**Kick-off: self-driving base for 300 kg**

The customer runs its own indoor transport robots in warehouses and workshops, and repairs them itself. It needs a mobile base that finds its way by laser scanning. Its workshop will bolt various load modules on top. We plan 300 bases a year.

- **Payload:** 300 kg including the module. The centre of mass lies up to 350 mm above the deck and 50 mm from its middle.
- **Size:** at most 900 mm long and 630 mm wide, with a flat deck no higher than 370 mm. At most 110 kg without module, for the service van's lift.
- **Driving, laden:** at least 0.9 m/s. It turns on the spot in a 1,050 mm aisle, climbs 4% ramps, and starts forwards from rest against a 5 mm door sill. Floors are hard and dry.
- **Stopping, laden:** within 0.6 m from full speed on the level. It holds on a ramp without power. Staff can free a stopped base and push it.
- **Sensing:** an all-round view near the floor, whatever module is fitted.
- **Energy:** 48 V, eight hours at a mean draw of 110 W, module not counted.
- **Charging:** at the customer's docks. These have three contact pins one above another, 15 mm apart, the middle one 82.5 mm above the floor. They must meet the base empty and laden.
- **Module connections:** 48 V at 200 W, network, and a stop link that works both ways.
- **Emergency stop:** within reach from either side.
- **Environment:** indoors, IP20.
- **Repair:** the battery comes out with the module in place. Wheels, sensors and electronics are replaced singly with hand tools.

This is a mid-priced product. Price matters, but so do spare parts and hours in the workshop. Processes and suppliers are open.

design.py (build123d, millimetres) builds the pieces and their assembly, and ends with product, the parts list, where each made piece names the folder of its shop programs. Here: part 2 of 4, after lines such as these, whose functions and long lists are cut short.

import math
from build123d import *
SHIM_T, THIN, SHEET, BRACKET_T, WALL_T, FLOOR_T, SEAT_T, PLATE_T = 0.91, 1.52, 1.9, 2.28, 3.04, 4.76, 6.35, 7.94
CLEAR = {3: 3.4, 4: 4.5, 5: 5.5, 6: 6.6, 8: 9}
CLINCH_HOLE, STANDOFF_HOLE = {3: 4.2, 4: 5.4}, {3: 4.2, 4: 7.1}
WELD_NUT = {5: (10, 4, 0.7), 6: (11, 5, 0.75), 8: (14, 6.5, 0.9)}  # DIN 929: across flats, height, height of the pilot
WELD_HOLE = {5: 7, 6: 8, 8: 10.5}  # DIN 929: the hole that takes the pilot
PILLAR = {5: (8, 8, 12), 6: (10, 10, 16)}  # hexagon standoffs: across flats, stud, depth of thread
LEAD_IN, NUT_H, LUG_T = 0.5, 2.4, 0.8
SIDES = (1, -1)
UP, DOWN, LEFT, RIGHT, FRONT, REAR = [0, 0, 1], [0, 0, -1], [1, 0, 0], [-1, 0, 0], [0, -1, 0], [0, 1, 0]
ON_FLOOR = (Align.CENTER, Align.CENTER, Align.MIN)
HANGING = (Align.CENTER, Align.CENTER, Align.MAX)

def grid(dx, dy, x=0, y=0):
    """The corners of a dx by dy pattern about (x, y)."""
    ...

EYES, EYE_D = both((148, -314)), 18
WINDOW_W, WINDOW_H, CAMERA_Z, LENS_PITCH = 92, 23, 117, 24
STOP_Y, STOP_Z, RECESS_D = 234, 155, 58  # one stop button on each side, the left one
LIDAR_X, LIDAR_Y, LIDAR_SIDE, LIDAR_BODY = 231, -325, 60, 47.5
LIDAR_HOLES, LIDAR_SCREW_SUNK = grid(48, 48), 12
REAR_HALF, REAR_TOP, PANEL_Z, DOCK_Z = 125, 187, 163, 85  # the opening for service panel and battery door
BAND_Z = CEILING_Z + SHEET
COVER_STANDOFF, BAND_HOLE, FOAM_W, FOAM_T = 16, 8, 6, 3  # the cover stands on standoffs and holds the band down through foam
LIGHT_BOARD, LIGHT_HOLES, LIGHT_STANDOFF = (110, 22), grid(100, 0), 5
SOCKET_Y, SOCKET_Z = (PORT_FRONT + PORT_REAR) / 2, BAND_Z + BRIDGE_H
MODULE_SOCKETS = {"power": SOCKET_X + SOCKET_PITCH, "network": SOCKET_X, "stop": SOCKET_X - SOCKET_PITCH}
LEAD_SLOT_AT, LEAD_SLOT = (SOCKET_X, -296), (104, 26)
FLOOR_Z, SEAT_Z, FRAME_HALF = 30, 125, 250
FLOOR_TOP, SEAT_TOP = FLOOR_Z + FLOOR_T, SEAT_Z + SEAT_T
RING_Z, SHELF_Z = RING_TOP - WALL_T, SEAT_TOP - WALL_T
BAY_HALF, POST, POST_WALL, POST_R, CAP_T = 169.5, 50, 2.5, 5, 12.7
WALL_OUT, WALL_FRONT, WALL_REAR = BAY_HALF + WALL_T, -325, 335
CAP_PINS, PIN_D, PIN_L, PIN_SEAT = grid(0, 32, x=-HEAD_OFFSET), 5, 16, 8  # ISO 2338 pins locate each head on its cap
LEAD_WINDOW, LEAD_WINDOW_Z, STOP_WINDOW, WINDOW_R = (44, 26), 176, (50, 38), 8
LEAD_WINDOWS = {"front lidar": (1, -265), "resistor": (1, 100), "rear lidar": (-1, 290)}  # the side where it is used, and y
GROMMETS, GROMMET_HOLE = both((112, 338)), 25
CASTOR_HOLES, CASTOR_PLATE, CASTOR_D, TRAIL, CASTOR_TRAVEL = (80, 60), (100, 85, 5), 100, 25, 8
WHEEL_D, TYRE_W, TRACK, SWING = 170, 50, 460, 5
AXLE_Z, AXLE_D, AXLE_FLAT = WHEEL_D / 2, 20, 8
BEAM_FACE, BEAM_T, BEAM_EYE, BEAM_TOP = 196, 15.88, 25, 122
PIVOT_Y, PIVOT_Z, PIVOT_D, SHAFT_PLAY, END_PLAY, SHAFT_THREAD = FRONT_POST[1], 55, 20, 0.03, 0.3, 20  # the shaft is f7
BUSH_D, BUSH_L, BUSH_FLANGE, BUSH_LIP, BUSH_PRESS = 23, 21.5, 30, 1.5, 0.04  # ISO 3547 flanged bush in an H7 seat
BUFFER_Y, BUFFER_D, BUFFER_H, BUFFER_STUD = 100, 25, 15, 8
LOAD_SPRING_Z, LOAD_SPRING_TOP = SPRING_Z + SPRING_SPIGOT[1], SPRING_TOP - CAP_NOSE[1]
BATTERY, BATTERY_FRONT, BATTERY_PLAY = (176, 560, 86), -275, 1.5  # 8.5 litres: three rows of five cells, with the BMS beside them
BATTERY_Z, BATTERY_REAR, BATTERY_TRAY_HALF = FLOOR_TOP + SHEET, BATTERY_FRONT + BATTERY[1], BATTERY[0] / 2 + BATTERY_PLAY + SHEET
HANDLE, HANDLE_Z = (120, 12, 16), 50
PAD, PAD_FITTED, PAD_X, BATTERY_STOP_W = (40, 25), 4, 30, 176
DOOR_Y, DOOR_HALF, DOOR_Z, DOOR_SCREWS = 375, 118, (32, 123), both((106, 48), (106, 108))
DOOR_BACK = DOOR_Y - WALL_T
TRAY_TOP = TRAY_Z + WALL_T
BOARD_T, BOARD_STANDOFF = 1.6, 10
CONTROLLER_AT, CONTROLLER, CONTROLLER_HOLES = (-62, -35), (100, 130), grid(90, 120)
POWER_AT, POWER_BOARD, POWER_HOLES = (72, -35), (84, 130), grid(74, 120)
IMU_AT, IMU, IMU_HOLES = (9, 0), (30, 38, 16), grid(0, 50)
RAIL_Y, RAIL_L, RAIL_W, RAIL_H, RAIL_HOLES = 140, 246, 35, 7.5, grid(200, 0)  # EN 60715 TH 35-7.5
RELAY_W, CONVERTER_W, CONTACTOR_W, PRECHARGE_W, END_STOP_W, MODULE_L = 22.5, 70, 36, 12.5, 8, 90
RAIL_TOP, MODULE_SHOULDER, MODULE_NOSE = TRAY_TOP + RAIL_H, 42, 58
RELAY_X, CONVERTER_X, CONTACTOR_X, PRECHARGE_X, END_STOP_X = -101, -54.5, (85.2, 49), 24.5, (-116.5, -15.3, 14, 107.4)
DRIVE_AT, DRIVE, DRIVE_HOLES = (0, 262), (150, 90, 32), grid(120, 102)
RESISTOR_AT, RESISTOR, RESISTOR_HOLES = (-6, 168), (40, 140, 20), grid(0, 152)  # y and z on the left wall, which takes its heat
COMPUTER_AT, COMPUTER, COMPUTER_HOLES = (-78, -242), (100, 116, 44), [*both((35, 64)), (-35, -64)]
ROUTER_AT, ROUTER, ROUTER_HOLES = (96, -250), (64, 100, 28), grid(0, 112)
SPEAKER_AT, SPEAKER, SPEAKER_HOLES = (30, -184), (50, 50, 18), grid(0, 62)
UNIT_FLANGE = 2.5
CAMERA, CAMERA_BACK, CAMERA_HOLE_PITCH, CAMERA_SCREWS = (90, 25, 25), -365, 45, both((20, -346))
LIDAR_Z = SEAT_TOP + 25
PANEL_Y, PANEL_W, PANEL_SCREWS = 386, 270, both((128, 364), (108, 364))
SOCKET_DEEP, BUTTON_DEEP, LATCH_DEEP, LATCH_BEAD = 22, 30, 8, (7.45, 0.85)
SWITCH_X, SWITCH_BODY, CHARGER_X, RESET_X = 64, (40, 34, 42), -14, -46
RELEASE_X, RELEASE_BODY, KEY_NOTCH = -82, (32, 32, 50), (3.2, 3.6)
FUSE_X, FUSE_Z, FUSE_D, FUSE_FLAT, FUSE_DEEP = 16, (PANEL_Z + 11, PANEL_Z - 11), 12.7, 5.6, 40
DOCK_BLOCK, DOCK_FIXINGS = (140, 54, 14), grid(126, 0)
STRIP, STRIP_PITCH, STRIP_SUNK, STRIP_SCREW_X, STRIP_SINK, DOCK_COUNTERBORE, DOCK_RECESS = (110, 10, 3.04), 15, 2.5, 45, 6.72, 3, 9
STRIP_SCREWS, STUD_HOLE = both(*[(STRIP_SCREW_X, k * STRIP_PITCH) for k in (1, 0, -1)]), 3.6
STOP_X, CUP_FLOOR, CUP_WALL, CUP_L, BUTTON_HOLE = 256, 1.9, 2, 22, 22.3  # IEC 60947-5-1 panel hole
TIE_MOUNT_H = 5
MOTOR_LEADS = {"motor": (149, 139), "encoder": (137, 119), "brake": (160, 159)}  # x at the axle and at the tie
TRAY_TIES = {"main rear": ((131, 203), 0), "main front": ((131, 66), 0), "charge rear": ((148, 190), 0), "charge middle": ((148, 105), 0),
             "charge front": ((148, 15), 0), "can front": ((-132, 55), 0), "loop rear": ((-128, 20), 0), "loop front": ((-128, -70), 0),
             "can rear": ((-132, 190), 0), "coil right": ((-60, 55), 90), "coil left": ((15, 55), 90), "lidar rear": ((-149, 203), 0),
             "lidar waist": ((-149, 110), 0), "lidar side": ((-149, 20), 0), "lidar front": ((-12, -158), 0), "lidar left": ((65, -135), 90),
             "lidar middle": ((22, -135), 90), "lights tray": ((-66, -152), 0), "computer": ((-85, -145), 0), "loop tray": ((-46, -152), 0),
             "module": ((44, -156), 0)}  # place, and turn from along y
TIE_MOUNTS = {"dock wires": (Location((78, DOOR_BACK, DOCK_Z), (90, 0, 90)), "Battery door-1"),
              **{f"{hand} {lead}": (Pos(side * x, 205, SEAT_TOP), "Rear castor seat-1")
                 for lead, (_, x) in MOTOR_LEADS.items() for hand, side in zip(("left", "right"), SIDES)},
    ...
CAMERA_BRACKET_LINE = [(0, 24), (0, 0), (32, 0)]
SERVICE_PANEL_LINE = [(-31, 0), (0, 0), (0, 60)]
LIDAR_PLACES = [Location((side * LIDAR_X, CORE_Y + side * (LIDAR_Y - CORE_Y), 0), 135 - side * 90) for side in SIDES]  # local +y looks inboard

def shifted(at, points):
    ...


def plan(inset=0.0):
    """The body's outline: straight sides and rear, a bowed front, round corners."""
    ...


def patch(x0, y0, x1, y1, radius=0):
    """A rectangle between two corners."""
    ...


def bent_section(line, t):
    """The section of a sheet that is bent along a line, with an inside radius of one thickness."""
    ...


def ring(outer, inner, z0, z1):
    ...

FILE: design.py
def make_camera_bracket():
    with BuildPart() as bracket:
        extrude(Plane.YZ * bent_section(CAMERA_BRACKET_LINE, BRACKET_T), amount=CAMERA_HOLE_PITCH / 2 + 7, both=True)
        with Locations(shifted((0, -CAMERA_BACK), CAMERA_SCREWS)):
            Hole(CLEAR[5] / 2)
        with Locations([Plane.XZ * Pos(*p) for p in grid(CAMERA_HOLE_PITCH, 0, y=SHELF_Z - CAMERA_Z)]):
            Hole(CLEAR[3] / 2)
    return bracket.part


def fuse_seat(play):
    """A round hole with a flat that keeps the holder from turning."""
    with BuildSketch() as seat:
        Circle(FUSE_D / 2 - play)
        add(patch(-FUSE_D, FUSE_FLAT - play, FUSE_D, FUSE_D), mode=Mode.SUBTRACT)
    return seat.sketch


def make_service_panel():
    with BuildPart() as panel:
        extrude(Plane.YZ * bent_section(SERVICE_PANEL_LINE, SHEET), amount=PANEL_W / 2, both=True)
        with Locations(shifted((0, -PANEL_Y), PANEL_SCREWS)):
            Hole(CLEAR[5] / 2)
        with BuildSketch(Plane.XZ):
            with Locations((SWITCH_X, PANEL_Z - SEAT_TOP)):
                Rectangle(SWITCH_BODY[0] + 0.4, SWITCH_BODY[1] + 0.4)
            with Locations([(x, PANEL_Z - SEAT_TOP) for x in (CHARGER_X, RESET_X, RELEASE_X)]):
                Circle(BUTTON_HOLE / 2)
            with Locations((RELEASE_X, PANEL_Z - SEAT_TOP + BUTTON_HOLE / 2)):  # IEC 60947-5-1 key notch
                Rectangle(*KEY_NOTCH)
            with Locations([(FUSE_X, z - SEAT_TOP) for z in FUSE_Z]):
                add(fuse_seat(0))
        extrude(amount=SHEET, mode=Mode.SUBTRACT)
    return panel.part


def strip_grooves():
    with BuildSketch() as grooves:
        with GridLocations(0, STRIP_PITCH, 1, 3):
            SlotOverall(STRIP[0] + 0.5, STRIP[1] + 0.5)
    return grooves.sketch


def make_dock_block():
    with BuildPart() as block:
        with BuildSketch():
            RectangleRounded(*DOCK_BLOCK[:2], 6)
        extrude(amount=DOCK_BLOCK[2])
        extrude(Plane.XY.offset(DOCK_BLOCK[2]) * strip_grooves(), amount=-STRIP_SUNK, mode=Mode.SUBTRACT)
        with Locations([(x, y, DOCK_BLOCK[2] - STRIP_SUNK) for x, y in STRIP_SCREWS]):  # a nut lies right behind each strip, so no plastic carries the contact force
            CounterBoreHole(STUD_HOLE / 2, DOCK_RECESS / 2, DOCK_COUNTERBORE)
        with Locations([(x, y, DOCK_BLOCK[2]) for x, y in DOCK_FIXINGS]):
            CounterBoreHole(CLEAR[4] / 2, DOCK_RECESS / 2, DOCK_COUNTERBORE)
    return block.part


def make_charging_strip():
    with BuildPart() as strip:
        with BuildSketch():
            SlotOverall(*STRIP[:2])
        extrude(amount=STRIP[2])
        with Locations([(side * STRIP_SCREW_X, 0, STRIP[2]) for side in SIDES]):
            CounterSinkHole(CLEAR[3] / 2, STRIP_SINK / 2, counter_sink_angle=90)  # ISO 10642 M3
    return strip.part


# Circuit boards

def bare_board(size, holes):
    with BuildPart() as board:
        with BuildSketch():
            RectangleRounded(*size, 2)
        extrude(amount=BOARD_T)
        with Locations(holes):
            Hole(3.2 / 2)
    return board.part


def make_controller_board():
    return bare_board(CONTROLLER, CONTROLLER_HOLES)


def make_power_board():
    return bare_board(POWER_BOARD, POWER_HOLES)


def make_light_board():
    return bare_board(LIGHT_BOARD, LIGHT_HOLES)


# Bought: hub motor, with z outboard from the rocker's face

TYRE_Z = TRACK / 2 - BEAM_FACE - TYRE_W / 2
BEARING, BEARING_Z = (47, 25, 12), (3, 51)  # ISO 15 size 6005
STATOR_D, STATOR_Z, STATOR_L, AIR_GAP, DRUM_D, DRUM_BORE, HUB_D, OUTLET_D, OUTLET_L = 126, 15, 36, 0.6, 144, 134, 32, 30, 48


def make_hub_motor_axle():
    with BuildPart() as axle:
        Cylinder(AXLE_D / 2 - 0.02, BEAM_T + 0.5, align=HANGING)
        with Locations((0, -AXLE_FLAT - AXLE_D / 2)):
            Box(AXLE_D, AXLE_D, 4 * BEAM_T, mode=Mode.SUBTRACT)
        with Locations((0, 0, -BEAM_T - 0.5)):  # the leads leave this cap sideways
            Cylinder(OUTLET_D / 2, OUTLET_L, align=HANGING)
        Cylinder(BEARING[1] / 2, BEARING_Z[1] + BEARING[2] - 0.5, align=ON_FLOOR)
        with Locations((0, 0, STATOR_Z)):
            Cylinder(HUB_D / 2, STATOR_L, align=ON_FLOOR)
    return axle.part


def make_hub_motor_stator():
    with BuildPart() as stator:
        with BuildSketch(Plane.XY.offset(STATOR_Z)):
            Circle(STATOR_D / 2)
            Circle(46, mode=Mode.SUBTRACT)
            with PolarLocations(STATOR_D / 2, 27):
                Rectangle(22, 2.5, mode=Mode.SUBTRACT)
        extrude(amount=STATOR_L)
        add(ring(92, HUB_D, STATOR_Z + 20, STATOR_Z + 24))
    return stator.part


def make_hub_motor_brake():
    return ring(86, HUB_D, STATOR_Z + 0.3, STATOR_Z + 20)


def make_hub_motor_encoder():
    return ring(70, HUB_D, STATOR_Z + 24, STATOR_Z + 34)


def make_hub_motor_bearing():
    return ring(*BEARING[:2], 0, BEARING[2])


def make_hub_motor_rotor():
    top, magnets, seat = TYRE_Z + TYRE_W, STATOR_D / 2 + AIR_GAP, BEARING_Z[1] + BEARING[2]
    with BuildPart() as rotor:
        with BuildSketch(Plane.XZ):
            Polygon((DRUM_BORE / 2, TYRE_Z), (DRUM_D / 2, TYRE_Z), (DRUM_D / 2, top), (30, seat + 3), (0, seat + 3), (0, seat), (BEARING[0] / 2, seat),
                    (BEARING[0] / 2, BEARING_Z[1]), (28, BEARING_Z[1]), (30, top), (DRUM_BORE / 2, top - 4), (DRUM_BORE / 2, STATOR_Z + STATOR_L),
                    (magnets, STATOR_Z + STATOR_L), (magnets, STATOR_Z), (DRUM_BORE / 2, STATOR_Z), align=None)
        revolve(axis=Axis.Z)
    return rotor.part


def make_hub_motor_cover():
    """The inboard cover, whose inner flange is the brake's disc."""
    with BuildPart() as cover:
        with BuildSketch(Plane.XZ):
            Polygon((BEARING[0] / 2, BEARING_Z[0]), (60, BEARING_Z[0]), (DRUM_D / 2, TYRE_Z - 3), (DRUM_D / 2, TYRE_Z), (28, TYRE_Z), (28, STATOR_Z - 3),
                    (43, STATOR_Z - 3), (43, STATOR_Z), (BEARING[0] / 2, STATOR_Z), align=None)
        revolve(axis=Axis.Z)
    return cover.part


def make_tyre():
    with BuildPart() as tyre:
        with Locations((0, 0, TYRE_Z)):
            Cylinder(WHEEL_D / 2, TYRE_W, align=ON_FLOOR)
        fillet(tyre.edges().filter_by(GeomType.CIRCLE), 7)
        Hole(DRUM_D / 2)
        for z in (TYRE_Z + 15, TYRE_Z + TYRE_W - 18):
            add(ring(WHEEL_D + 2, WHEEL_D - 4, z, z + 3), mode=Mode.SUBTRACT)
    return tyre.part


def make_pivot_bush():
    with BuildPart() as bush:
        Cylinder(BUSH_FLANGE / 2, BUSH_LIP, align=HANGING)
        Cylinder((BUSH_D + BUSH_PRESS) / 2, BUSH_L - BUSH_LIP, align=ON_FLOOR)
        chamfer(bush.edges().group_by(Axis.Z)[-1], LEAD_IN)
        Hole(PIVOT_D / 2)
    return bush.part


def stud_buffer(height):
    with BuildPart() as buffer:
        Cylinder(BUFFER_D / 2, height, align=ON_FLOOR)
        fillet(buffer.edges().group_by(Axis.Z)[-1], 2)
        Cylinder(6 / 2, BUFFER_STUD, align=HANGING)
    return buffer.part


def make_rocker_buffer():
    return stud_buffer(BUFFER_H)


def make_load_spring():
    """As fitted. It hangs by its stud while the tyre is in a dip; at half its length it hardens and ends the swing."""
    return stud_buffer(LOAD_SPRING_TOP - LOAD_SPRING_Z)


# Bought: sprung castor, with its origin on the ground under the swivel axis

RACE_D, RACE_H, RACE_Z = 56, 7, SEAT_Z - CASTOR_PLATE[2]
CROWN_TOP, CROWN_T, FORK_T, FORK_RIM, SLIDER_PLAY = RACE_Z - 1, 10, 12, 8, 0.1
SLIDER, SLIDER_GUIDE, DIE_SPRING = (21, 36, 27.5), 28, (20, 10, 43.5)  # ISO 10243 heavy die spring 20 x 44, as fitted
CROWN_Z = CROWN_TOP - CROWN_T
SLIDER_TOP = CROWN_Z - DIE_SPRING[2]
SLIDER_Z = SLIDER_TOP - SLIDER[2]
CASTOR_AXLE = Location((0, TRAIL, CASTOR_D / 2), (0, 90, 0))


def make_castor_plate():
    with BuildPart() as plate:
        with BuildSketch(Plane.XY.offset(RACE_Z)):
            RectangleRounded(*CASTOR_PLATE[:2], 8)
            with Locations(grid(*CASTOR_HOLES)):
                Circle(CLEAR[8] / 2, mode=Mode.SUBTRACT)
        extrude(amount=CASTOR_PLATE[2])
        with Locations((0, 0, RACE_Z)):
            Cylinder(RACE_D / 2, RACE_H, align=HANGING)
    return plate.part


def make_castor_fork():
    """The ends of the window in its blade stop the slider."""
    window, half, foot = SLIDER_GUIDE / 2 + SLIDER_PLAY, SLIDER_GUIDE / 2 + FORK_RIM, SLIDER_Z - FORK_RIM
    spring_way = DIE_SPRING[0] / 2 + 0.5
    with BuildPart() as fork:
        with Locations((0, 0, CROWN_TOP)):
            Cylinder(36, CROWN_T, align=HANGING)
        with BuildSketch(Plane.YZ) as blade:
            Polygon((TRAIL - half, foot), (TRAIL + half, foot), (TRAIL + half, CASTOR_D), (34, CROWN_TOP), (-28, CROWN_TOP), align=None)
            fillet(blade.vertices().group_by(Axis.Y)[0], FORK_RIM)
            add(patch(TRAIL - window, SLIDER_Z, TRAIL + window, SLIDER_TOP + CASTOR_TRAVEL), mode=Mode.SUBTRACT)
            add(patch(TRAIL - spring_way, SLIDER_TOP, TRAIL + spring_way, CROWN_Z), mode=Mode.SUBTRACT)
        extrude(amount=FORK_T / 2, both=True)
        with Locations((0, 0, RACE_Z)):
            Hole(RACE_D / 2 + 0.04, RACE_H)
    return fork.part


def make_castor_slider():
    """Carries the axle up and down in the fork's window, against the spring."""
    with BuildPart() as slider:
        with BuildSketch(Plane.XY.offset(SLIDER_Z)):
            with Locations((0, TRAIL)):
                Rectangle(*SLIDER[:2])
                Rectangle(FORK_T + 2 * SLIDER_PLAY, SLIDER[1], mode=Mode.SUBTRACT)
                Rectangle(SLIDER[0], SLIDER_GUIDE)
        extrude(amount=SLIDER[2])
        with Locations((0, TRAIL, SLIDER_TOP)):
            Cylinder(DIE_SPRING[1] / 2 - 0.25, DIE_SPRING[2] - CASTOR_TRAVEL - 2, align=ON_FLOOR)  # guides the spring
        with Locations(CASTOR_AXLE):
            Hole(6.04)
    return slider.part


def make_castor_spring():
    return ring(*DIE_SPRING[:2], 0, DIE_SPRING[2])


def make_castor_wheel():
    inner, tread = SLIDER[0] / 2 + 0.2, 22
    with BuildPart() as wheel:
        with Locations([(0, 0, side * (inner + tread / 2)) for side in SIDES]):
            Cylinder(CASTOR_D / 2, tread)
        fillet(wheel.edges().filter_by(GeomType.CIRCLE), 3)
        Cylinder(6, 2 * inner + tread)
        for z in (inner + tread - 3, -inner - tread):
            add(ring(55, 24, z, z + 3), mode=Mode.SUBTRACT)
    return wheel.part


# Bought: sensors

def make_lidar():
    with BuildPart() as lidar:
        with BuildSketch():
            RectangleRounded(LIDAR_SIDE, LIDAR_SIDE, 5)
        extrude(amount=LIDAR_BODY)
        chamfer(lidar.edges().group_by(Axis.Z)[-1], 1)
        with BuildSketch(Plane.XY.offset(LIDAR_BODY)):  # the top is sunk within a rim
            RectangleRounded(LIDAR_SIDE - 4, LIDAR_SIDE - 4, 3.5)
        extrude(amount=-1, mode=Mode.SUBTRACT)
        with Locations([(x, y, LIDAR_BODY) for x, y in LIDAR_HOLES]):
            CounterBoreHole(CLEAR[3] / 2, 3.2, LIDAR_SCREW_SUNK)
        with BuildSketch(Plane.XZ):  # collar and optical dome
            Polygon((0, LIDAR_BODY - 1), (27, LIDAR_BODY - 1), (27, LIDAR_BODY + 4), (25, LIDAR_BODY + 4), (22, LIDAR_BODY + 38), (19, LIDAR_BODY + 41),
                    (0, LIDAR_BODY + 41), align=None)
        revolve(axis=Axis.Z)
    return lidar.part


def make_depth_camera():
    with BuildPart() as camera:
        with BuildSketch():
            SlotOverall(*CAMERA[:2])
        extrude(amount=CAMERA[2])
        with Locations([(k * LENS_PITCH, 0, CAMERA[2]) for k in (-1, 0, 1)]):
            Hole(9, 2)
        with Locations(grid(CAMERA_HOLE_PITCH, 0)):
            Hole(3 / 2, 5)
    return camera.part


def make_camera_lens():
    with BuildPart() as lens:
        Cylinder(9, 2, align=HANGING)
    return lens.part


# Bought: electrical units

def flanged_box(size, holes, fins=0):
    """A case with a fixing flange at each end, and ribs along its top."""
    with BuildPart() as unit:
        with BuildSketch():
            RectangleRounded(size[0], 2 * holes[0][1] + 10, 3)
            with Locations(holes):
                Circle(CLEAR[4] / 2, mode=Mode.SUBTRACT)
        extrude(amount=UNIT_FLANGE)
        with BuildSketch():
            RectangleRounded(*size[:2], 3)
        extrude(amount=size[2])
        if fins:
            with Locations((0, -20, size[2])):
                with GridLocations(size[0] / (fins + 1), 0, fins, 1):
                    Box(5, size[1], 14, mode=Mode.SUBTRACT)
    return unit.part


def make_computer():
    return flanged_box(COMPUTER, COMPUTER_HOLES, fins=11)


def make_router():
    with BuildPart() as router:
        add(flanged_box(ROUTER, ROUTER_HOLES))
        with BuildSketch(Plane.XZ.offset(ROUTER[1] / 2)):  # two aerials reach toward the plastic skirt
            with Locations(grid(40, 0, y=20)):
                Circle(4.5)
        extrude(amount=72)
    return router.part


def make_servo_drive():
    return flanged_box(DRIVE, DRIVE_HOLES)

def make_brake_resistor():
    return flanged_box(RESISTOR, RESISTOR_HOLES)


def make_inertial_unit():
    return flanged_box(IMU, IMU_HOLES)


def make_speaker():
    with BuildPart() as speaker:
        add(flanged_box(SPEAKER, SPEAKER_HOLES))
        Cone(21, 8, 7, align=ON_FLOOR, mode=Mode.SUBTRACT)
    return speaker.part


def make_battery():
    """Its handle stands off far enough to guard the plugs."""
    (width, bar, height), reach = HANDLE, DOOR_BACK - PAD_FITTED - BATTERY_FRONT
    with BuildPart() as battery:
        Box(*BATTERY, align=(Align.CENTER, Align.MIN, Align.MIN))
        fillet(battery.edges(), 4)
        with BuildSketch(Plane.XY.offset(HANDLE_Z - BATTERY_Z)):
            add(patch(-width / 2, bar, width / 2, reach, 8))
            add(patch(bar - width / 2, 2 * bar, width / 2 - bar, reach - bar, 8), mode=Mode.SUBTRACT)
        extrude(amount=height / 2, both=True)
    return battery.part


def make_din_rail():
    with BuildPart() as rail:
        with BuildSketch(Plane.YZ):
            add(patch(-13.5, 0, 13.5, RAIL_H))
            add(patch(-RAIL_W / 2, RAIL_H - 1, RAIL_W / 2, RAIL_H))
            add(patch(-12.5, 1, 12.5, RAIL_H), mode=Mode.SUBTRACT)
        extrude(amount=RAIL_L / 2, both=True)
        with Locations(RAIL_HOLES):
            Hole(CLEAR[4] / 2)
    return rail.part


def rail_module(width, length=MODULE_L, shoulder=MODULE_SHOULDER, nose=MODULE_NOSE):
    """A DIN 43880 case that stands on the rail's top and hooks under both its lips."""
    with BuildPart() as module:
        with BuildSketch(Plane.YZ):
            add(patch(-length / 2, 0, length / 2, shoulder))
            add(patch(-22.5, 0, 22.5, nose))
            add(patch(-RAIL_W / 2 - 1.3, -3, RAIL_W / 2 + 1.3, 0))
            add(patch(-RAIL_W / 2 - 0.05, -1.05, RAIL_W / 2 + 0.05, 0), mode=Mode.SUBTRACT)
            add(patch(0.5 - RAIL_W / 2, -3, RAIL_W / 2 - 0.5, 0), mode=Mode.SUBTRACT)
        extrude(amount=width / 2, both=True)
    return module.part


def make_safety_relay():
    return rail_module(RELAY_W, shoulder=70, nose=99)


def make_converter():
    return rail_module(CONVERTER_W)


def make_contactor():
    return rail_module(CONTACTOR_W)


def make_precharge_resistor():
    return rail_module(PRECHARGE_W)


def make_rail_end_stop():
    return rail_module(END_STOP_W, 45, 10, 10)


def make_main_switch():
    w, h, depth = SWITCH_BODY
    with BuildPart() as switch:
        Box(w, h, depth, align=HANGING)
        Box(w + 4, h + 4, 2, align=ON_FLOOR)
        with Locations((0, 0, -SHEET - 0.05)):  # catches behind the panel
            Box(w + 1.4, 10, 3, align=HANGING)
        with BuildSketch(Plane.YZ):
            Polygon((-13, 2), (13, 2), (13, 4.5), (0, 2.6), (-13, 2.6), align=None)
        extrude(amount=15, both=True)
    return switch.part


def make_brake_release_switch():
    with BuildPart() as switch:
        with Locations((0, 0, -SHEET)):
            Box(*RELEASE_BODY, align=HANGING)
            Cylinder(11, SHEET + 6.5, align=ON_FLOOR)
        with Locations((0, 11, 0)):  # keeps it from turning
            Box(KEY_NOTCH[0] - 0.2, KEY_NOTCH[1] - 0.2, SHEET, align=HANGING)
        with Locations((0, 0, 6.5)):  # keyhole
            Box(2, 8, 16, align=HANGING, mode=Mode.SUBTRACT)
    return switch.part


def make_fuse_holder():
    with BuildPart() as holder:
        extrude(fuse_seat(0.1), amount=-FUSE_DEEP)
        Cylinder(8, 2, align=ON_FLOOR)
        Cylinder(6.5, 9, align=ON_FLOOR)
        with Locations((0, 0, 9)):  # coin slot
            Box(10, 1.5, 4, mode=Mode.SUBTRACT)
        with Locations((0, 0, -SHEET - 0.05)):  # catches behind the panel
            Box(FUSE_D + 0.8, 3, 3, align=HANGING)
    return holder.part


def panel_unit(depth, mouth=None):
    """A round socket or button for a 22.3 panel hole, seated on z = 0."""
    with BuildPart() as unit:
        Cylinder(13.5, 2.5, align=ON_FLOOR)
        chamfer(unit.edges().group_by(Axis.Z)[-1], 1)
        Cylinder(11, depth, align=HANGING)
        if mouth:
            extrude(Plane.XY.offset(2.5) * mouth, amount=-14, mode=Mode.SUBTRACT)
        else:
            Cylinder(8, 4, align=ON_FLOOR)
    return unit.part


def make_reset_button():
    return panel_unit(BUTTON_DEEP)


def make_power_socket():
    with BuildSketch() as mouth:
        Circle(8)
        Circle(6.5, mode=Mode.SUBTRACT)  # the insulator shrouds two female contacts
        with GridLocations(7, 0, 2, 1):
            Circle(1.25)
    return panel_unit(SOCKET_DEEP, mouth.sketch)


def make_network_socket():
    return panel_unit(SOCKET_DEEP, patch(-6, -4, 6, 4))  # IEC 60603-7 jack


def loop_mouth(play):
    with BuildSketch() as mouth:
        Circle(8)
        Circle(6.5 + play, mode=Mode.SUBTRACT)
        with PolarLocations(4, 8):
            Circle(0.6 - play)
    return mouth.sketch


def make_stop_loop_socket():
    with BuildPart() as socket:
        add(panel_unit(SOCKET_DEEP, loop_mouth(0)))
        with Locations((0, 0, 2.5 - LATCH_DEEP)):
            Torus(*LATCH_BEAD, mode=Mode.SUBTRACT)
    return socket.part


def make_bridging_plug():
    """Closes both channels of the stop loop while no module has a button in it; it pulls straight out by its ribbed sleeve."""
    with BuildPart() as plug:
        Cylinder(8.5, 18, align=ON_FLOOR)
        chamfer(plug.edges().group_by(Axis.Z)[-1], 1)
        for z in (5, 9, 13):
            add(ring(18, 15.5, z, z + 2), mode=Mode.SUBTRACT)
        extrude(loop_mouth(0.02), amount=-10)
        with Locations((0, 0, -LATCH_DEEP)):
            Torus(*LATCH_BEAD)
    return plug.part


def make_panel_nut():
    with BuildPart() as nut:
        with BuildSketch():
            Circle(29 / 2)
            with PolarLocations(29 / 2, 12):
                Circle(1.45, mode=Mode.SUBTRACT)
            Circle(11, mode=Mode.SUBTRACT)
        extrude(amount=-6)
    return nut.part


def make_tie_mount():
    with BuildPart() as mount:
        Box(19, 19, 1.5, align=ON_FLOOR)
        Box(5, 12, TIE_MOUNT_H, align=ON_FLOOR)
        with Locations((0, 0, 1.5)):
            Box(5, 6, 2, align=ON_FLOOR, mode=Mode.SUBTRACT)
    return mount.part


def make_edge_trim(window, t):
    """A U-channel round a window in a sheet."""
    w, h = window
    with BuildPart() as trim:
        with BuildSketch(Plane.XY.offset(-1)):
            RectangleRounded(w + 6, h + 6, WINDOW_R + 3)
            RectangleRounded(w - 2, h - 2, WINDOW_R - 1, mode=Mode.SUBTRACT)
        extrude(amount=t + 2)
        with BuildSketch():
            Rectangle(w + 8, h + 8)
            RectangleRounded(w, h, WINDOW_R, mode=Mode.SUBTRACT)
        extrude(amount=t, mode=Mode.SUBTRACT)
    return trim.part


def make_grommet():
    """A push-in grommet for thick plate: a flange above, a tapered lip below."""
    r = GROMMET_HOLE / 2
    with BuildPart() as grommet:
        with BuildSketch(Plane.XZ):
            Polygon((r - 3, -3), (r - 1, -3), (r + 1, 0), (r, 0), (r, SEAT_T), (r + 3, SEAT_T), (r + 3, SEAT_T + 2), (r - 3, SEAT_T + 2), align=None)
        revolve(axis=Axis.Z)
    return grommet.part


# Bought: foam

def make_battery_pad():
    """As fitted: 6 mm of foam squeezed by a third."""
    with BuildPart() as pad:
        Box(*PAD, PAD_FITTED, align=HANGING)
    return pad.part


def make_cover_foam():
    """At its free thickness; the light band squeezes it by 30%."""
    with BuildPart() as foam:
        with BuildSketch():
            add(plan(1))
            add(plan(1 + FOAM_W), mode=Mode.SUBTRACT)
        extrude(amount=-FOAM_T)
    return foam.part


# Bought: stop button and blanking plug

STOP_RISE, STOP_TRAVEL, STOP_COLLAR, STOP_STEM, STOP_DEEP, STOP_BLOCK = 39, 5, 11, 13, 47, 38
STOP_HEAD_D = 40  # stands out past the skirt, so that a palm can strike it


def stop_button_catch(play):
    """The barbed square spigot on which the contact blocks clip."""
    with BuildPart() as catch:
        with Locations((0, 0, -STOP_STEM)):
            Box(14 + play, 14 + play, 5 + play, align=HANGING)
        with Locations((0, 0, -STOP_STEM - 4)):
            Box(15.2 + play, 6 + play, 2 + play)
    return catch.part


def make_stop_button_body():
    with BuildPart() as body:
        Cylinder(29.5 / 2, STOP_COLLAR, align=ON_FLOOR)
        fillet(body.edges().group_by(Axis.Z)[-1], 1.2)
        Cylinder(11, STOP_STEM, align=HANGING)
        add(stop_button_catch(0))
        with Locations((0, 0, STOP_COLLAR)):
            Hole(9.15, STOP_TRAVEL + 3)
    return body.part


def make_stop_button_head():
    with BuildPart() as head:
        with Locations((0, 0, STOP_RISE)):
            Cylinder(STOP_HEAD_D / 2, 19, align=HANGING)
            fillet(head.edges().group_by(Axis.Z)[-1], 3)
            with PolarLocations(STOP_HEAD_D / 2 + 1.5, 12):  # flutes for the twist that frees it
                Cylinder(2.5, 19, align=HANGING, mode=Mode.SUBTRACT)
            Cylinder(9, STOP_RISE - STOP_COLLAR + 3, align=HANGING)
    return head.part


def make_stop_button_contacts():
    with BuildPart() as contacts:
        with Locations((0, 0, -STOP_STEM)):
            Box(29.5, 29.5, 6, align=HANGING)
            with GridLocations(0, 10, 1, 2):
                Box(STOP_BLOCK, 9.7, STOP_DEEP - STOP_STEM, align=HANGING)
        add(stop_button_catch(0.1), mode=Mode.SUBTRACT)
    return contacts.part


def make_blanking_plug():
    with BuildPart() as plug:
        Cylinder(EYE_D / 2 + 0.25, 10, align=HANGING)
        chamfer(plug.edges().group_by(Axis.Z)[0], 1)
        with Locations([spot for spot in GridLocations(2.4, 2.4, 7, 7).locations if spot.position.length < EYE_D / 2 - 1]):  # dimpled face
            Hole(0.7, 0.6)
    return plug.part


# Bought: fasteners

def screw(d, length, head, key):
    """A socket screw; head is the (radius, z) outline of its head from the shank to the top."""
    top = head[-1][1]
    with BuildPart() as body:
        with BuildSketch(Plane.XZ):
            Polygon((0, -length), (0.4 * d, -length), (d / 2, 0.1 * d - length), *head, (0, top), align=None)
        revolve(axis=Axis.Z)
        with BuildSketch(Plane.XY.offset(top)):
            RegularPolygon(key / 2, 6, major_radius=False)
        extrude(amount=-0.4 * d, mode=Mode.SUBTRACT)
    return body.part


def make_button_screw(d, length):
    r, key = {3: (2.85, 2), 4: (3.8, 2.5), 5: (4.75, 3), 6: (5.25, 4)}[d]
    return screw(d, length, [(d / 2, 0), (r, 0), (r, 0.08 * d), (0.82 * r, 0.34 * d), (0.48 * r, 0.55 * d)], key)


def make_cap_screw(d, length):
    r, key = {3: (2.75, 2.5), 8: (6.5, 6)}[d]
    return screw(d, length, [(d / 2, 0), (r, 0), (r, d)], key)


def make_hexagon_screw(d, length):
    flats, height = {8: (13, 5.3)}[d]
    with BuildPart() as bolt:
        with BuildSketch():
            RegularPolygon(flats / 2, 6, major_radius=False)
        extrude(amount=height)
        Cylinder(d / 2, length, align=HANGING)
    return bolt.part


def make_countersunk_screw(d, length):
    return screw(d, length, [(d / 2, -0.62 * d), (1.12 * d, 0)], {3: 2, 4: 2.5, 8: 5}[d])


def make_set_screw(d, length):
    return screw(d, length, [(d / 2, 0)], d / 2)


def make_head_pin():
    with BuildPart() as pin:
        Cylinder(PIN_D / 2, PIN_L, align=ON_FLOOR)
        chamfer(pin.edges().filter_by(GeomType.CIRCLE), LEAD_IN)
    return pin.part


def make_nut(d, flats, height):
    with BuildPart() as nut:
        with BuildSketch():
            RegularPolygon(flats / 2, 6, major_radius=False)
            Circle(d / 2, mode=Mode.SUBTRACT)
        extrude(amount=height)
    return nut.part


def make_weld_nut(d):
    """As welded: its three pips have melted away."""
    flats, height, pilot = WELD_NUT[d]
    with BuildPart() as nut:
        add(make_nut(d, flats, height))
        add(ring(WELD_HOLE[d] - 0.1, d, -pilot, 0))
    return nut.part


def make_clinch_nut(d):
    with BuildPart() as nut:
        add(ring({3: 6.3, 4: 7.9}[d], d, 0, d / 2))
        add(ring(CLINCH_HOLE[d], d, -0.9, 0))
    return nut.part


def make_standoff(d, length):
    """A self-clinching standoff, flush with the sheet's underside."""
    return ring(STANDOFF_HOLE[d], d, 0, length)


def make_pillar(d, length):
    """A male-female hexagon standoff."""
    flats, stud, depth = PILLAR[d]
    with BuildPart() as pillar:
        with BuildSketch():
            RegularPolygon(flats / 2, 6, major_radius=False)
        extrude(amount=length)
        Cylinder(d / 2, stud, align=HANGING)
        with Locations((0, 0, length)):
            Hole(d / 2, depth)
    return pillar.part


# Wiring
# 48 V, 25 A: battery with its 30 A fuse > main switch and 25 A breaker > power board J1, whose fuses feed the drive (20 A) and converter (5 A).
#   Two 8 A fuses on the service panel guard the module socket and the charging inlets: dock strips and socket, 5 A, through a pair of diodes each.
#   The module's feed passes no contactor, so it stays on through every stop.
# 48 V, 2 A: the battery's auxiliary outlet, which stays live when the main one is cut > brake release switch.
# 24 V, 5 A: converter > controller J1. Its resettable fuses feed computer (3 A), router and lidars (1.5 A), brakes (1.5 A), safety relay (1.1 A),
#   lights (0.5 A) and the drive's logic (0.5 A), which keeps CAN and encoders alive in a stop.
# 5 V, 1 A and 3.3 V: made on the controller, for its chips and, through a 0.5 A fuse, the inertial unit.
# Hub motors: servo drive, by the motor leads; its chopper feeds the brake resistor from 57 V. Encoders and Hall sensors: servo drive, by the encoder leads.
# Drive and battery: isolated CAN. Lidars, computer and module socket: router, by Ethernet. Depth camera and speaker: computer. There is no fan.
# Stop buttons and the module's stop loop: the two inputs of the safety relay, two channels each. Each channel feeds one contactor's coil and one of
#   the drive's two torque-off inputs, and closes a volt-free contact at the stop socket, by which the module cuts its own drives.
# Contactors: their poles lie in series before the drive. The second closes 0.3 s after the first, once the resistor across it has charged the drive.
# Lidars: two field outputs each, at 24 V while the way is clear, so a cut or earthed wire stops the robot. The return of each contactor's coil passes
#   three switches in series on the controller: one for an output of each lidar, with no software between, and one for the chip and its watchdog.
#   The chip compares the four outputs, and proves each at start-up by the coils' returns. In a wider field it slows the robot first.
# Brakes: V_BRAKE > first contactor's auxiliary contact > V_RUN > release switch > both coils > release switch > BRAKE_RETURN > second contactor's
#   auxiliary contact > the controller's holding switch. A diode and TVS on the controller lie across the coils, inside both contacts.
#   The chip reads V_RUN and BRAKE_RETURN at each restart, and stays stopped if either contact is bridged.
# Brake release: a key that springs back. While it is held, it lays both coils in series on the auxiliary outlet; its fifth pole opens KEY_IN,
#   on which the controller brings the robot to rest by its motors, drops the contactors and flashes the lights.

def terminal(copy, kind, at, out, row=LEFT, **more):
    return {"on": copy, "by": kind, "at": list(at), "out": list(out), "row": list(row), **more}


def header(board, reference, **more):
    return {"board": board, "ref": reference, **more}


def tied(name, d):
    """A cable tie round a bundle of diameter d, on a bridge of the tray or on a tie mount."""
    if name in TRAY_TIES:
        seat, copy = Pos(0, 0, TRAY_TOP) * Location(*TRAY_TIES[name]), "Electronics tray-1"
    else:
        seat, copy = TIE_MOUNTS[name][0] * Pos(0, 0, TIE_MOUNT_H), f"Tie mount-{list(TIE_MOUNTS).index(name) + 1}"
    return {"tie": copy, "at": list((seat * Pos(0, 0, d / 2 + 0.3)).position), "along": list(seat.y_axis.direction)}


def taped(*via):
    return {"via": list(via), "cover": "tape"}


def braided(*via):
    """For runs that lie over a tray's edge."""
    return {"via": list(via), "cover": "braid"}


def harness(name, ends, runs, ties=(), breakouts=(), after="Tray screw-1", **conductors):
    holds = {**{tie: tied(tie, d) for tie, d in dict(ties).items()}, **{k: {"at": at, "along": way} for k, (at, way) in dict(breakouts).items()}}
    return {"name": name, "after": after, "ends": ends, "holds": holds, "runs": runs, **conductors}


def pair(net, size, amps, a=("a.1", "a.2"), b=("b.1", "b.2")):
    """A red wire and its black return."""
    return [[net, a[0], b[0], f"{size} red", amps], ["GND", a[1], b[1], f"{size} black", amps]]


def patch_cable(a="a", b="b"):
    return {"kind": "slim Cat6 patch cable", "d": 4, "from": a, "to": b}


def lidar_lead(k):
    place = LIDAR_PLACES[k - 1]
    return terminal(f"Lidar-{k}", "lead", (place * Pos(0, LIDAR_SIDE / 2, LIDAR_Z + 14)).position, place.y_axis.direction, UP)


def lidar_wires(k):
    """Its supply, and the two outputs that go dead when something stands in its field; a ground pin lies beside each."""
    return [*pair("V_NET", "AWG24", 0.15, ("power.1", "power.2"), ("lidar.1", "lidar.2")),
            [f"FIELD_{k}1", "power.3", "lidar.3", "AWG26 white", 0.01], [f"FIELD_{k}2", "power.5", "lidar.4", "AWG26 grey", 0.01]]


def router_port(k):
    return terminal("Router-1", "RJ45", (ROUTER_AT[0] - ROUTER[0] / 2, ROUTER_AT[1] + 32 - 17 * k, SEAT_TOP + 16), RIGHT, REAR, keyed="any port serves")


def computer_port(kind, y):
    return terminal("Computer-1", kind, (COMPUTER_AT[0] + COMPUTER[0] / 2, y, SEAT_TOP + 16), LEFT, REAR)


def rail_terminal(copy, kind, x, way, high, **more):
    return terminal(copy, kind, (x, RAIL_Y + way[1] * MODULE_L / 2, RAIL_TOP + high), way, **more)


def pole(k, way, high=32):
    """A main terminal of contactor k; each has two cages, one above the other."""
    return rail_terminal(f"Contactor-{k}", "ferrule", CONTACTOR_X[k - 1] - POLE_OFFSET, way, high)


def battery_socket(kind, x, **more):
    return terminal("Battery-1", kind, (x, BATTERY_REAR, BATTERY_Z + 62), REAR, **more)


def drive_socket(kind, x, y, **more):
    return terminal("Servo drive-1", kind, (x, y, SEAT_TOP + DRIVE[2]), UP, **more)


def release_terminals(way, y, z, row=REAR):
    """Screw terminals on a side of the release switch, or on its back."""
    return terminal("Brake release switch-1", "ferrule", (RELEASE_X + way[0] * RELEASE_BODY[0] / 2, y, PANEL_Z + z), way, row, pitch=6)


def module_socket(copy, kind, name, **more):
    return terminal(copy, kind, (MODULE_SOCKETS[name], SOCKET_Y + 11, SOCKET_Z - 18), REAR, **more)


def lead_slot(name):
    """Where a module socket's lead passes the port plate."""
    return [MODULE_SOCKETS[name], LEAD_SLOT_AT[1] + 2, BAND_Z]


def motor_leads(k, hand, side):
    def ends(lead, far):
        return {"a": terminal(f"Hub motor axle-{k}", "lead", (side * MOTOR_LEADS[lead][0], OUTLET_D / 2, AXLE_Z), REAR), "b": far}

    def drive(kind, y):
        return terminal("Servo drive-1", kind, (side * DRIVE[0] / 2, y, SEAT_TOP + 15), (side, 0, 0), REAR)

    def bow(lead):
        """The free stretch that follows the rocker."""
        return ["a", 207, [side * sum(MOTOR_LEADS[lead]) / 2, 100, 112], f"{hand} {lead}"]

    def cable(kind, d, rows):
        cores = [[f"{net}_{k}", str(pin), str(pin), colour, amps] for pin, (net, colour, amps) in enumerate(rows, 1)]
        return [{"kind": kind, "d": d, "from": "a", "to": "b", "cores": cores}]

    signals = zip("ENC_5V ENC_0V A B HALL_U HALL_V HALL_W NTC".split(), "red black white grey yellow green blue brown".split(), [0.1] * 8)
    if side > 0:
        switch, onward = release_terminals(LEFT, 342, -10), [100, [159, 262, 142], "left bend", 78, [104, 318, 142], "brake across", 146, "b"]
    else:
        switch, onward = release_terminals(RIGHT, 368, -8), [92, [-161, 262, 142], "right bend", 135, [-154, 350, 148], "b"]
    ties = {name: 5 for name in TIE_MOUNTS if name in bow("brake") + onward}
    return [harness(f"{hand} motor lead".capitalize(), ends("motor", drive("MR60", 290)), [[*bow("motor"), 118, [side * 127, 274, 144], "b"]], {f"{hand} motor": 8.5},
                    after=FRAME_READY, cables=cable("3x2.5 silicone flexible motor cable", 8.5, [("U", "yellow", 15), ("V", "green", 15), ("W", "blue", 15)])),
            harness(f"{hand} encoder lead".capitalize(), ends("encoder", drive("Micro-Fit 2x4", 263)), [[*bow("encoder"), 80, [side * 110, 252, 143], "b"]],
                    {f"{hand} encoder": 5.5}, after=FRAME_READY, cables=cable("8x0.14 screened robot cable", 5.5, signals)),
            harness(f"{hand} brake lead".capitalize(), ends("brake", switch), [bow("brake") + onward], ties,
                    after=FRAME_READY, cables=cable("2x0.5 flexible robot cable", 5, [("BRAKE_P", "red", 0.5), ("BRAKE_N", "black", 0.5)]))]


def stop_terminals(k, hand, side):
    return {f"{hand}_{name}": terminal(f"Emergency stop button contacts-{k}", "ferrule", (side * (STOP_X - STOP_DEEP), STOP_Y + y, STOP_Z),
                                       (-side, 0, 0), UP, pitch=10, after=f"Emergency stop button contacts-{k}")
            for name, y in (("in", -11), ("out", 11))}


def light_ends(left, right):
    return {"lamp_l": header(f"Light board-{left}", "J1", after="Hood screw-1"), "lamp_r": header(f"Light board-{right}", "J1", after="Hood screw-1")}


CONTROL, POWER = "Controller board-1", "Power board-1"
FRAME_READY = f"Tie mount-{len(TIE_MOUNTS) - 3}"  # the last mount that sticks to the frame
ON_BENCH = "Panel nut-3"  # the service panel's tags are soldered before it is fitted
MAIN_WIRE, DRIVE_WIRE, XT60_MM2 = "AWG10 silicone", "AWG12 silicone", 5.5  # the XT60's solder cups take AWG10
XT_A, XT_B, POLE_OFFSET = ("a.2", "a.1"), ("b.2", "b.1"), 8  # pin 2 of an XT plug is plus
SWITCH_BACK, RELEASE_BACK, FUSE_BACK = PANEL_Y - SWITCH_BODY[2], PANEL_Y - SHEET - RELEASE_BODY[2], PANEL_Y - FUSE_DEEP
LIGHT_WIRES = [["V_LIGHT", "lights.1", "lamp_r.2", "AWG24 red", 0.04], ["LIGHT_R>LIGHT_N", "lights.2", "lamp_r.1", "AWG24 blue", 0.04],
               ["V_LIGHT", "lights.3", "lamp_l.2", "AWG24 red", 0.04], ["LIGHT_L>LIGHT_N", "lights.4", "lamp_l.1", "AWG24 violet", 0.04]]
MODULE_STOP_WIRES = [(net + end, colour, amps) for net, colour, amps in (
    ("LOOP_1", "yellow", 0.05), ("LOOP_2", "orange", 0.05), ("ENABLE_1", "blue", 0.5), ("ENABLE_2", "violet", 0.5)) for end in "AB"]

HARNESSES = [
    harness("Battery lead", {"a": battery_socket("XT60", 55, mm2=XT60_MM2),
                             "b": terminal("Main switch-1", "ferrule", (SWITCH_X + SWITCH_BODY[0] / 2, SWITCH_BACK + 10, PANEL_Z + 6), LEFT, REAR, pitch=12)},
            [["a", 150, [78, 328, 101], [*GROMMETS[0], SEAT_TOP], "b"]], wires=pair("+48V", MAIN_WIRE, 22, XT_A)),
    harness("Main feed", {"a": terminal("Main switch-1", "ferrule", (SWITCH_X + 7, SWITCH_BACK, PANEL_Z + 4), FRONT, pitch=12),
                          "b": header(POWER, "J1", mm2=XT60_MM2, keyed="by its gender")},
            [braided("a", 160, [98, 275, 172], "main rear", 139, "main front"), ["main front", 150, [124, 15, 200], [110, -10, 218], "b"]],
            {"main rear": 11.8, "main front": 11.8}, wires=pair("+48V", MAIN_WIRE, 22, b=XT_B)),
    *[harness(f"Fuse link {k}", {"a": terminal("Main switch-1", "ferrule", (SWITCH_X - 14, SWITCH_BACK, z), FRONT),
                                 "b": terminal(f"Fuse holder-{k}", "solder", (FUSE_X, FUSE_BACK, z), FRONT)},
              [["a", 60, [33, 322, z], "b"]], after=ON_BENCH, wires=[["+48V", "a.1", "b.1", f"{DRIVE_WIRE} red", 5]]) for k, z in enumerate(FUSE_Z, 1)],
    harness("Drive feed", {"a": header(POWER, "J2", keyed="by its gender"), "k1": pole(1, FRONT), "k2": pole(2, FRONT),
                           "b": drive_socket("XT60", 0, 268, keyed="by its gender")},
            [["a", 100, [82, 50, 218], "k1"], ["a", 175, [66, 30, 222], [8, 52, 190], "drive front"], ["k2", 100, [24, 58, 190], "drive front"],
             ["drive front", 90, [0, 140, 170], "drive rear", 120, [0, 240, 200], "b"]], {"drive front": 9.2, "drive rear": 9.2},
            wires=[["V_DRIVE", "a.2", "k1.1", f"{DRIVE_WIRE} red", 15], *pair("V_SERVO", DRIVE_WIRE, 15, ("k2.1", "a.1"), XT_B)]),
    harness("Contactor link", {"a": pole(1, REAR), "b": pole(2, REAR)}, [["a", 75, [59, 218, 194], "b"]], wires=[["V_LINK", "a.1", "b.1", f"{DRIVE_WIRE} red", 15]]),
    *[harness(f"Precharge {name}", {"a": rail_terminal("Precharge resistor-1", "lead", PRECHARGE_X, way, 21), "b": pole(2, way, 21)},
              [["a", 46, [PRECHARGE_X + 8, RAIL_Y + way[1] * 64, RAIL_TOP + 21], "b"]], wires=[[net, "a.1", "b.1", "AWG16 silicone red", 0.1]])
      for name, way, net in (("in", REAR, "V_LINK"), ("out", FRONT, "V_SERVO"))],
    harness("Brake resistor", {"a": terminal("Brake resistor-1", "lead", (WALL_OUT + 14, RESISTOR_AT[0] + RESISTOR[1] / 2, LEAD_WINDOW_Z), REAR, UP),
                               "b": drive_socket("XT30", 55, 275, keyed="by a label and the lead's length")},
            [["a", 105, [BAY_HALF, LEAD_WINDOWS["resistor"][1], LEAD_WINDOW_Z], "resistor", 190, [130, 215, 192], [75, 260, 200], "b"]], {"resistor": 5},
            wires=[["DUMP_P", "a.1", "b.2", "AWG16 silicone white", 3], ["DUMP_N", "a.2", "b.1", "AWG16 silicone white", 3]]),
    harness("Converter feed", {"a": header(POWER, "J3"), "b": rail_terminal("Converter-1", "ferrule", CONVERTER_X + 22, FRONT, 32, pitch=6)},
            [["a", 135, [35, 35, 200], [-20, 58, 196], "b"]], wires=pair("V_CONV", "AWG18", 2.5, XT_A)),
    harness("Controller feed", {"a": rail_terminal("Converter-1", "ferrule", CONVERTER_X - 18, FRONT, 32, pitch=6), "b": header(CONTROL, "J1")},
            [["a", 85, [-72, 40, 198], "b"]], wires=pair("VIN", "AWG18", 3)),
    harness("Charging", {**{name: terminal(f"Strip screw-{k}", "ring M3", (-STRIP_SCREW_X, DOOR_Y - NUT_H, DOCK_Z + row * STRIP_PITCH), LEFT, FRONT, after="@dock")
                            for name, k, row in (("plus", 1, 1), ("pilot", 3, 0), ("minus", 5, -1))},
                         **{f"fuse_{k}": terminal(f"Fuse holder-{k}", "solder", (FUSE_X - FUSE_D / 2, FUSE_BACK + 5, z), RIGHT, REAR, after=ON_BENCH)
                            for k, z in enumerate(FUSE_Z, 1)},
                         "socket": terminal("Power socket-1", "solder", (CHARGER_X, PANEL_Y - SOCKET_DEEP, PANEL_Z), FRONT, pitch=7, after=ON_BENCH),
                         "dock": header(POWER, "J5"), "charger": header(POWER, "J6"), "fused": header(POWER, "J7")},
            [["plus", 120, [10, 364, 98], "dock wires"], ["pilot", 120, [10, 364, 85], "dock wires"], ["minus", 120, [10, 364, 72], "dock wires"],
             # The loop behind the door lets it swing clear of the battery
             braided("dock wires", 220, [100, 350, 85], [60, 345, 78], [55, 348, 108], [95, 346, 112], [*GROMMETS[0], SEAT_TOP], [116, 338, 168], "charge top"),
             ["socket", 36, "panel"], ["fuse_1", 28, "panel"], ["fuse_2", 42, "panel"], taped("panel", 145, [20, 326, 188], [85, 332, 188], "charge top"),
             taped("charge top", 135, [130, 250, 180], "charge rear", 87, "charge middle", 93, "charge front"),
             ["charge front", 105, [125, -35, 192], "dock"], ["charge front", 125, [130, -58, 190], "charger"],
             ["charge front", 165, [125, -48, 200], [85, -56, 205], "fused"]],
            {"dock wires": 4.8, **{f"charge {place}": 7.5 for place in ("top", "rear", "middle", "front")}}, {"panel": ([-10, 334, 178], (0.3, -0.6, 0.7))},
            wires=[["V_DOCK", "plus.1", "dock.1", "AWG18 red", 5], ["DOCK_ID", "pilot.1", "dock.2", "AWG20 white", 0.01],
                   ["GND", "minus.1", "dock.3", "AWG18 black", 5], *pair("V_SOCKET", "AWG18", 5, ("socket.1", "socket.2"), ("charger.1", "charger.2")),
                   ["V_MODULE", "fuse_1.1", "fused.1", "AWG18 orange", 5], ["V_CHARGE", "fuse_2.1", "fused.2", "AWG18 brown", 5]]),
    harness("Module power", {"a": header(POWER, "J4"), "b": module_socket("Power socket-2", "solder", "power", pitch=7, after="Hood screw-1")},
            [braided("a", 95, [48, -108, 195], "module", 235, [35, -260, 215], lead_slot("power"), "b")], {"module": 5.4}, wires=pair("V_MODULE", "AWG18", 5, XT_A)),
    harness("Module network", {"a": module_socket("Network socket-1", "lead", "network"), "b": router_port(3)},
            [["a", 204, lead_slot("network"), [-5, -264, 205], [8, -267, 156], "b"]], after="Hood screw-1", cables=[patch_cable()]),
    harness("Module stop loop", {"a": rail_terminal("Safety relay-1", "Micro-Fit 2x4", RELAY_X, FRONT, 56),
                                 "b": module_socket("Stop loop socket-1", "solder", "stop", pitch=2, after="Hood screw-1")},
            [taped("a", 105, [-118, 58, 196], "loop rear", 92, "loop front", 150, [-100, -116, 172], [-55, -124, 170], "loop tray",
                   245, [-44, -260, 215], lead_slot("stop"), "b")],
            {f"loop {place}": 5.2 for place in ("rear", "front", "tray")},
            wires=[[net, f"a.{pin}", f"b.{pin}", f"AWG24 {colour}", amps] for pin, (net, colour, amps) in enumerate(MODULE_STOP_WIRES, 1)]),
    *motor_leads(1, "left", 1), *motor_leads(2, "right", -1),
    harness("Torque off", {"a": rail_terminal("Safety relay-1", "pluggable 3.81 4", RELAY_X, REAR, 56), "b": drive_socket("JST PH 4", -30, 240)},
            [["a", 115, [-75, 232, 220], [-38, 240, 205], "b"]],
            wires=[wire for k, colour in ((1, "brown"), (2, "yellow")) for wire in (
                [f"TORQUE_{k}", f"a.{2 * k - 1}", f"b.{2 * k - 1}", f"AWG24 {colour}", 0.02], ["GND", f"a.{2 * k}", f"b.{2 * k}", "AWG24 black", 0.02])]),
    harness("Release feed", {"a": battery_socket("XT30", -35), "b": release_terminals(RIGHT, 344, 6)},
            [["a", 165, [-70, 332, 102], [*GROMMETS[1], SEAT_TOP], "b"]], wires=pair("V_AUX", "AWG20", 0.5, XT_A)),
    harness("CAN", {"a": header(CONTROL, "J7"), "b": header(CONTROL, "J8"), "drive": drive_socket("JST PH 5", -55, 250), "battery": battery_socket("JST XH 3", -65),
                    "release": release_terminals(FRONT, RELEASE_BACK, 8, LEFT)},
            [["a", 105, [-122, 0, 185], "can front"], ["b", 80, [-118, 18, 182], "can front"], {"via": ["can front", 140, "can rear"], "cover": "twisted"},
             ["can rear", 135, [-105, 235, 180], [-68, 248, 188], "drive"], braided("can rear", 105, "fork"), ["fork", 60, "release"],
             {"via": ["fork", 170, [-114, 326, 156], [*GROMMETS[1], SEAT_Z], [-80, 320, 106], "battery"], "cover": "twisted"}],
            {"can front": 5, "can rear": 5}, {"fork": ([-112, 285, 163], REAR)},
            wires=[*[[net, f"{a}.{pin}", f"{b}.{pin}", f"AWG26 {colour}", 0.05] for a, b in (("a", "drive"), ("b", "battery"))
                     for pin, (net, colour) in enumerate((("CANH", "yellow"), ("CANL", "green"), ("GND", "black")), 1)],
                   *pair("V_LOGIC", "AWG26", 0.2, ("a.4", "a.5"), ("drive.4", "drive.5")),
                   ["KEY_IN", "b.4", "release.1", "AWG26 white", 0.01], ["GND", "b.5", "release.2", "AWG26 black", 0.01],
                   ["V_RUN", "b.7", "release.3", "AWG24 orange", 1], ["BRAKE_RETURN", "b.8", "release.4", "AWG24 blue", 1]]),
    harness("Safety relay feed", {"a": header(CONTROL, "J6"), "b": rail_terminal("Safety relay-1", "pluggable 3.81 3", RELAY_X, FRONT, 32)},
            [["a", 80, [-95, 40, 195], "b"]],
            wires=[*pair("V_SAFE", "AWG22", 0.3), ["STOP_IN", "a.3", "b.3", "AWG22 white", 0.01]]),
    harness("Contactor coils", {"relay": rail_terminal("Safety relay-1", "Micro-Fit 2x3", RELAY_X, FRONT, 10), "control": header(CONTROL, "J13"),
                                **{f"k{k}": rail_terminal(f"Contactor-{k}", "ferrule", x, FRONT, 8, pitch=5) for k, x in enumerate(CONTACTOR_X, 1)}},
            [taped("relay", 70, [-92, 62, 165], "coil right", 77, "coil left"), ["control", 95, [-62, 30, 190], [-82, 48, 175], "coil right"],
             ["coil left", 65, [44, 62, 165], "k2"], ["coil left", 100, [74, 58, 164], "k1"]],
            {"coil right": 6.5, "coil left": 6.5},
            wires=[["COIL_1", "relay.1", "k1.1", "AWG22 brown", 0.1], ["RETURN_1", "control.7", "k1.2", "AWG22 blue", 0.1],
                   ["COIL_2", "relay.3", "k2.1", "AWG22 yellow", 0.1], ["RETURN_2", "control.9", "k2.2", "AWG22 green", 0.1],
                   ["MIRROR_1", "relay.5", "k1.3", "AWG22 grey", 0.02], ["MIRROR_2", "k1.4", "k2.3", "AWG22 white", 0.02],
                   ["MIRROR_3", "k2.4", "relay.6", "AWG22 violet", 0.02],
                   ["V_BRAKE", "control.1", "k1.5", "AWG22 red", 1], ["V_RUN", "k1.6", "control.4", "AWG22 orange", 1],
                   ["BRAKE_RETURN", "control.3", "k2.5", "AWG22 blue", 1], ["BRAKE_LOW", "k2.6", "control.5", "AWG22 black", 1]]),

    harness("Stop buttons and rear lights",
            {"relay": rail_terminal("Safety relay-1", "Micro-Fit 2x2", RELAY_X, REAR, 32), **stop_terminals(1, "left", 1), **stop_terminals(2, "right", -1),
             "lights": header(CONTROL, "J10"), **light_ends(3, 4)},
            [["relay", 75, [-108, 222, 186], "right"], ["right", 76, "right_in"], ["right", 76, "right_out"],
             taped("right", 100, [-128, 265, 200], "rear right", 55, "tee", 54, "rear middle", 110, "rear left", 100, [128, 265, 204], "left"),
             ["left", 70, "left_in"], ["left", 70, "left_out"],
             taped("lights", 165, [-36, 60, 220], "converter", 165, [-48, 260, 218], "tee"),
             ["rear right", 135, [-160, 280, 255], "lamp_r"], ["rear left", 135, [160, 280, 255], "lamp_l"]],
            {"converter": 4, "rear right": 5, "rear middle": 5, "rear left": 5},
            {"right": ([-138, STOP_Y, 172], LEFT), "left": ([142, STOP_Y, 176], LEFT), "tee": ([-52, 305, 208], LEFT)},
            wires=[*LIGHT_WIRES, *[wire for k, colour in ((1, "yellow"), (2, "orange")) for wire in (
                [f"STOP_{k}A", f"relay.{2 * k - 1}", f"right_in.{k}", f"AWG22 {colour}", 0.05], [f"STOP_{k}B", f"right_out.{k}", f"left_in.{k}", f"AWG22 {colour}", 0.05],
                [f"STOP_{k}C", f"left_out.{k}", f"relay.{2 * k}", f"AWG22 {colour}", 0.05])]]),
    harness("Reset", {"a": rail_terminal("Safety relay-1", "pluggable 3.81 2", RELAY_X, REAR, 12),
                      "b": terminal("Reset button-1", "solder", (RESET_X, PANEL_Y - BUTTON_DEEP, PANEL_Z), FRONT, pitch=7, after=ON_BENCH)},
            [["a", 180, [-88, 250, 195], [-55, 318, 178], "b"]], wires=[["RESET_A", "a.1", "b.1", "AWG22 blue", 0.02], ["RESET_B", "a.2", "b.2", "AWG22 white", 0.02]]),
    harness("Front lights", {"lights": header(CONTROL, "J9"), **light_ends(1, 2)},
            [taped("lights", 80, [-66, -108, 182], "lights tray", 155, [-68, -190, 188], [-74, -245, 204], "tee"),
             ["tee", 85, "front middle", 130, "front left", 120, [160, -262, 255], "lamp_l"], ["tee", 50, "front right", 120, [-160, -262, 255], "lamp_r"]],
            {"lights tray": 4, "front right": 2.5, "front middle": 2.5, "front left": 2.5}, {"tee": ([-80, -285, 207], LEFT)}, wires=LIGHT_WIRES),
    harness("Front lidar", {"lidar": lidar_lead(1), "port": router_port(1), "power": header(CONTROL, "J4"), "a": header(CONTROL, "J3"),
                            "b": terminal("Router-1", "pluggable 3.81 2", (ROUTER_AT[0], ROUTER_AT[1] + 36, SEAT_TOP + ROUTER[2]), UP)},
            [["lidar", 125, [168, -260, 175], "lidar wall", 135, [120, -160, 168], "lidar left", 43, "lidar middle", 150, [-2, -170, 172], [10, -222, 160], "port"],
             ["lidar middle", 90, [-22, -108, 182], "power"], ["lidar middle", 105, [-34, -118, 180], "a"], ["lidar left", 125, [98, -185, 192], "b"]],
            {"lidar wall": 5.8, "lidar left": 7, "lidar middle": 7}, cables=[patch_cable("lidar", "port")], wires=[*lidar_wires(1), *pair("V_NET", "AWG22", 0.25)]),
    harness("Rear lidar", {"lidar": lidar_lead(2), "port": router_port(2), "power": header(CONTROL, "J5")},
            [braided("lidar", 175, [-165, 278, 176], [-155, 236, 180], "lidar rear", 94, "lidar waist", 91, "lidar side"), ["lidar side", 95, [-125, -30, 184], "power"],
             braided("lidar side", 275, [-115, -75, 196], [-45, -112, 196], "lidar front", 135, [-4, -232, 175], "port")],
            {"lidar rear": 7, "lidar waist": 7, "lidar side": 7, "lidar front": 5}, cables=[patch_cable("lidar", "port")], wires=lidar_wires(2)),
    harness("Computer", {"a": header(CONTROL, "J2"), "b": terminal("Computer-1", "Micro-Fit 2x3", (-92, COMPUTER_AT[1] + 40, SEAT_TOP + COMPUTER[2]), UP)},
            [["a", 75, [-88, -108, 183], "computer", 105, [-88, -180, 204], "b"]], {"computer": 4.5},
            wires=[*pair("V_PC", "AWG22", 1.1), ["HOST_TX", "a.3", "b.3", "AWG22 white", 0.01], ["HOST_RX", "a.4", "b.4", "AWG22 green", 0.01],
                   ["GND", "a.5", "b.5", "AWG22 black", 0.01]]),
    harness("Computer network", {"a": computer_port("RJ45", -256), "b": router_port(4)}, [["a", 66, "b"]], cables=[patch_cable()]),
    harness("Camera", {"a": computer_port("USB-A", -289), "b": terminal("Depth camera-1", "USB-C", (37, CAMERA_BACK, CAMERA_Z), REAR, UP)},
            [["a", 92, [30, -302, 134], "b"]], cables=[{"kind": "USB cable", "d": 4, "from": "a", "to": "b", "amps": 0.5}]),
    harness("Speaker", {"a": terminal("Speaker-1", "lead", (SPEAKER_AT[0] - SPEAKER[0] / 2, SPEAKER_AT[1], SEAT_TOP + 10), RIGHT, REAR),
                        "b": computer_port("JST PH 2", -206)}, [["a", 50, "b"]],
            wires=[["SPEAKER_P", "a.1", "b.1", "AWG26 red", 0.6], ["SPEAKER_N", "a.2", "b.2", "AWG26 black", 0.6]]),
    harness("Inertial unit", {"a": terminal("Inertial unit-1", "lead", (IMU_AT[0], -IMU[1] / 2, TRAY_TOP + 11), FRONT), "b": header(CONTROL, "J11")},
            [["a", 85, [0, -62, 185], "b"]],
            wires=[*pair("V_IMU", "AWG26", 0.04), ["IMU_TX", "a.3", "b.3", "AWG26 white", 0.01], ["IMU_RX", "a.4", "b.4", "AWG26 green", 0.01]]),
]


def on(z, points, turn=Rot(0, 0, 0)):
    """Places at one height."""
    return [Pos(x, y, z) * turn for x, y in points]


def within(places, inner):
    return [place * spot for place in places for spot in inner]


def copies(name, first, last=None):
    """Names of copies: the first so many, or a run of them."""
    return [f"{name}-{k}" for k in (range(first, last + 1) if last else range(1, first + 1))]


def lot(name, size, k):
    """The k-th set of so many copies."""
    return copies(name, size * (k - 1) + 1, size * k)


def put(names, way, travel):
    return {"put": [names] if isinstance(names, str) else names, "from": list(way), "travel": travel}


def made(name, material, finish, **more):
    return {name: {"folder": name.lower().replace(" ", "_"), "material": material, "finish": finish, **more}}
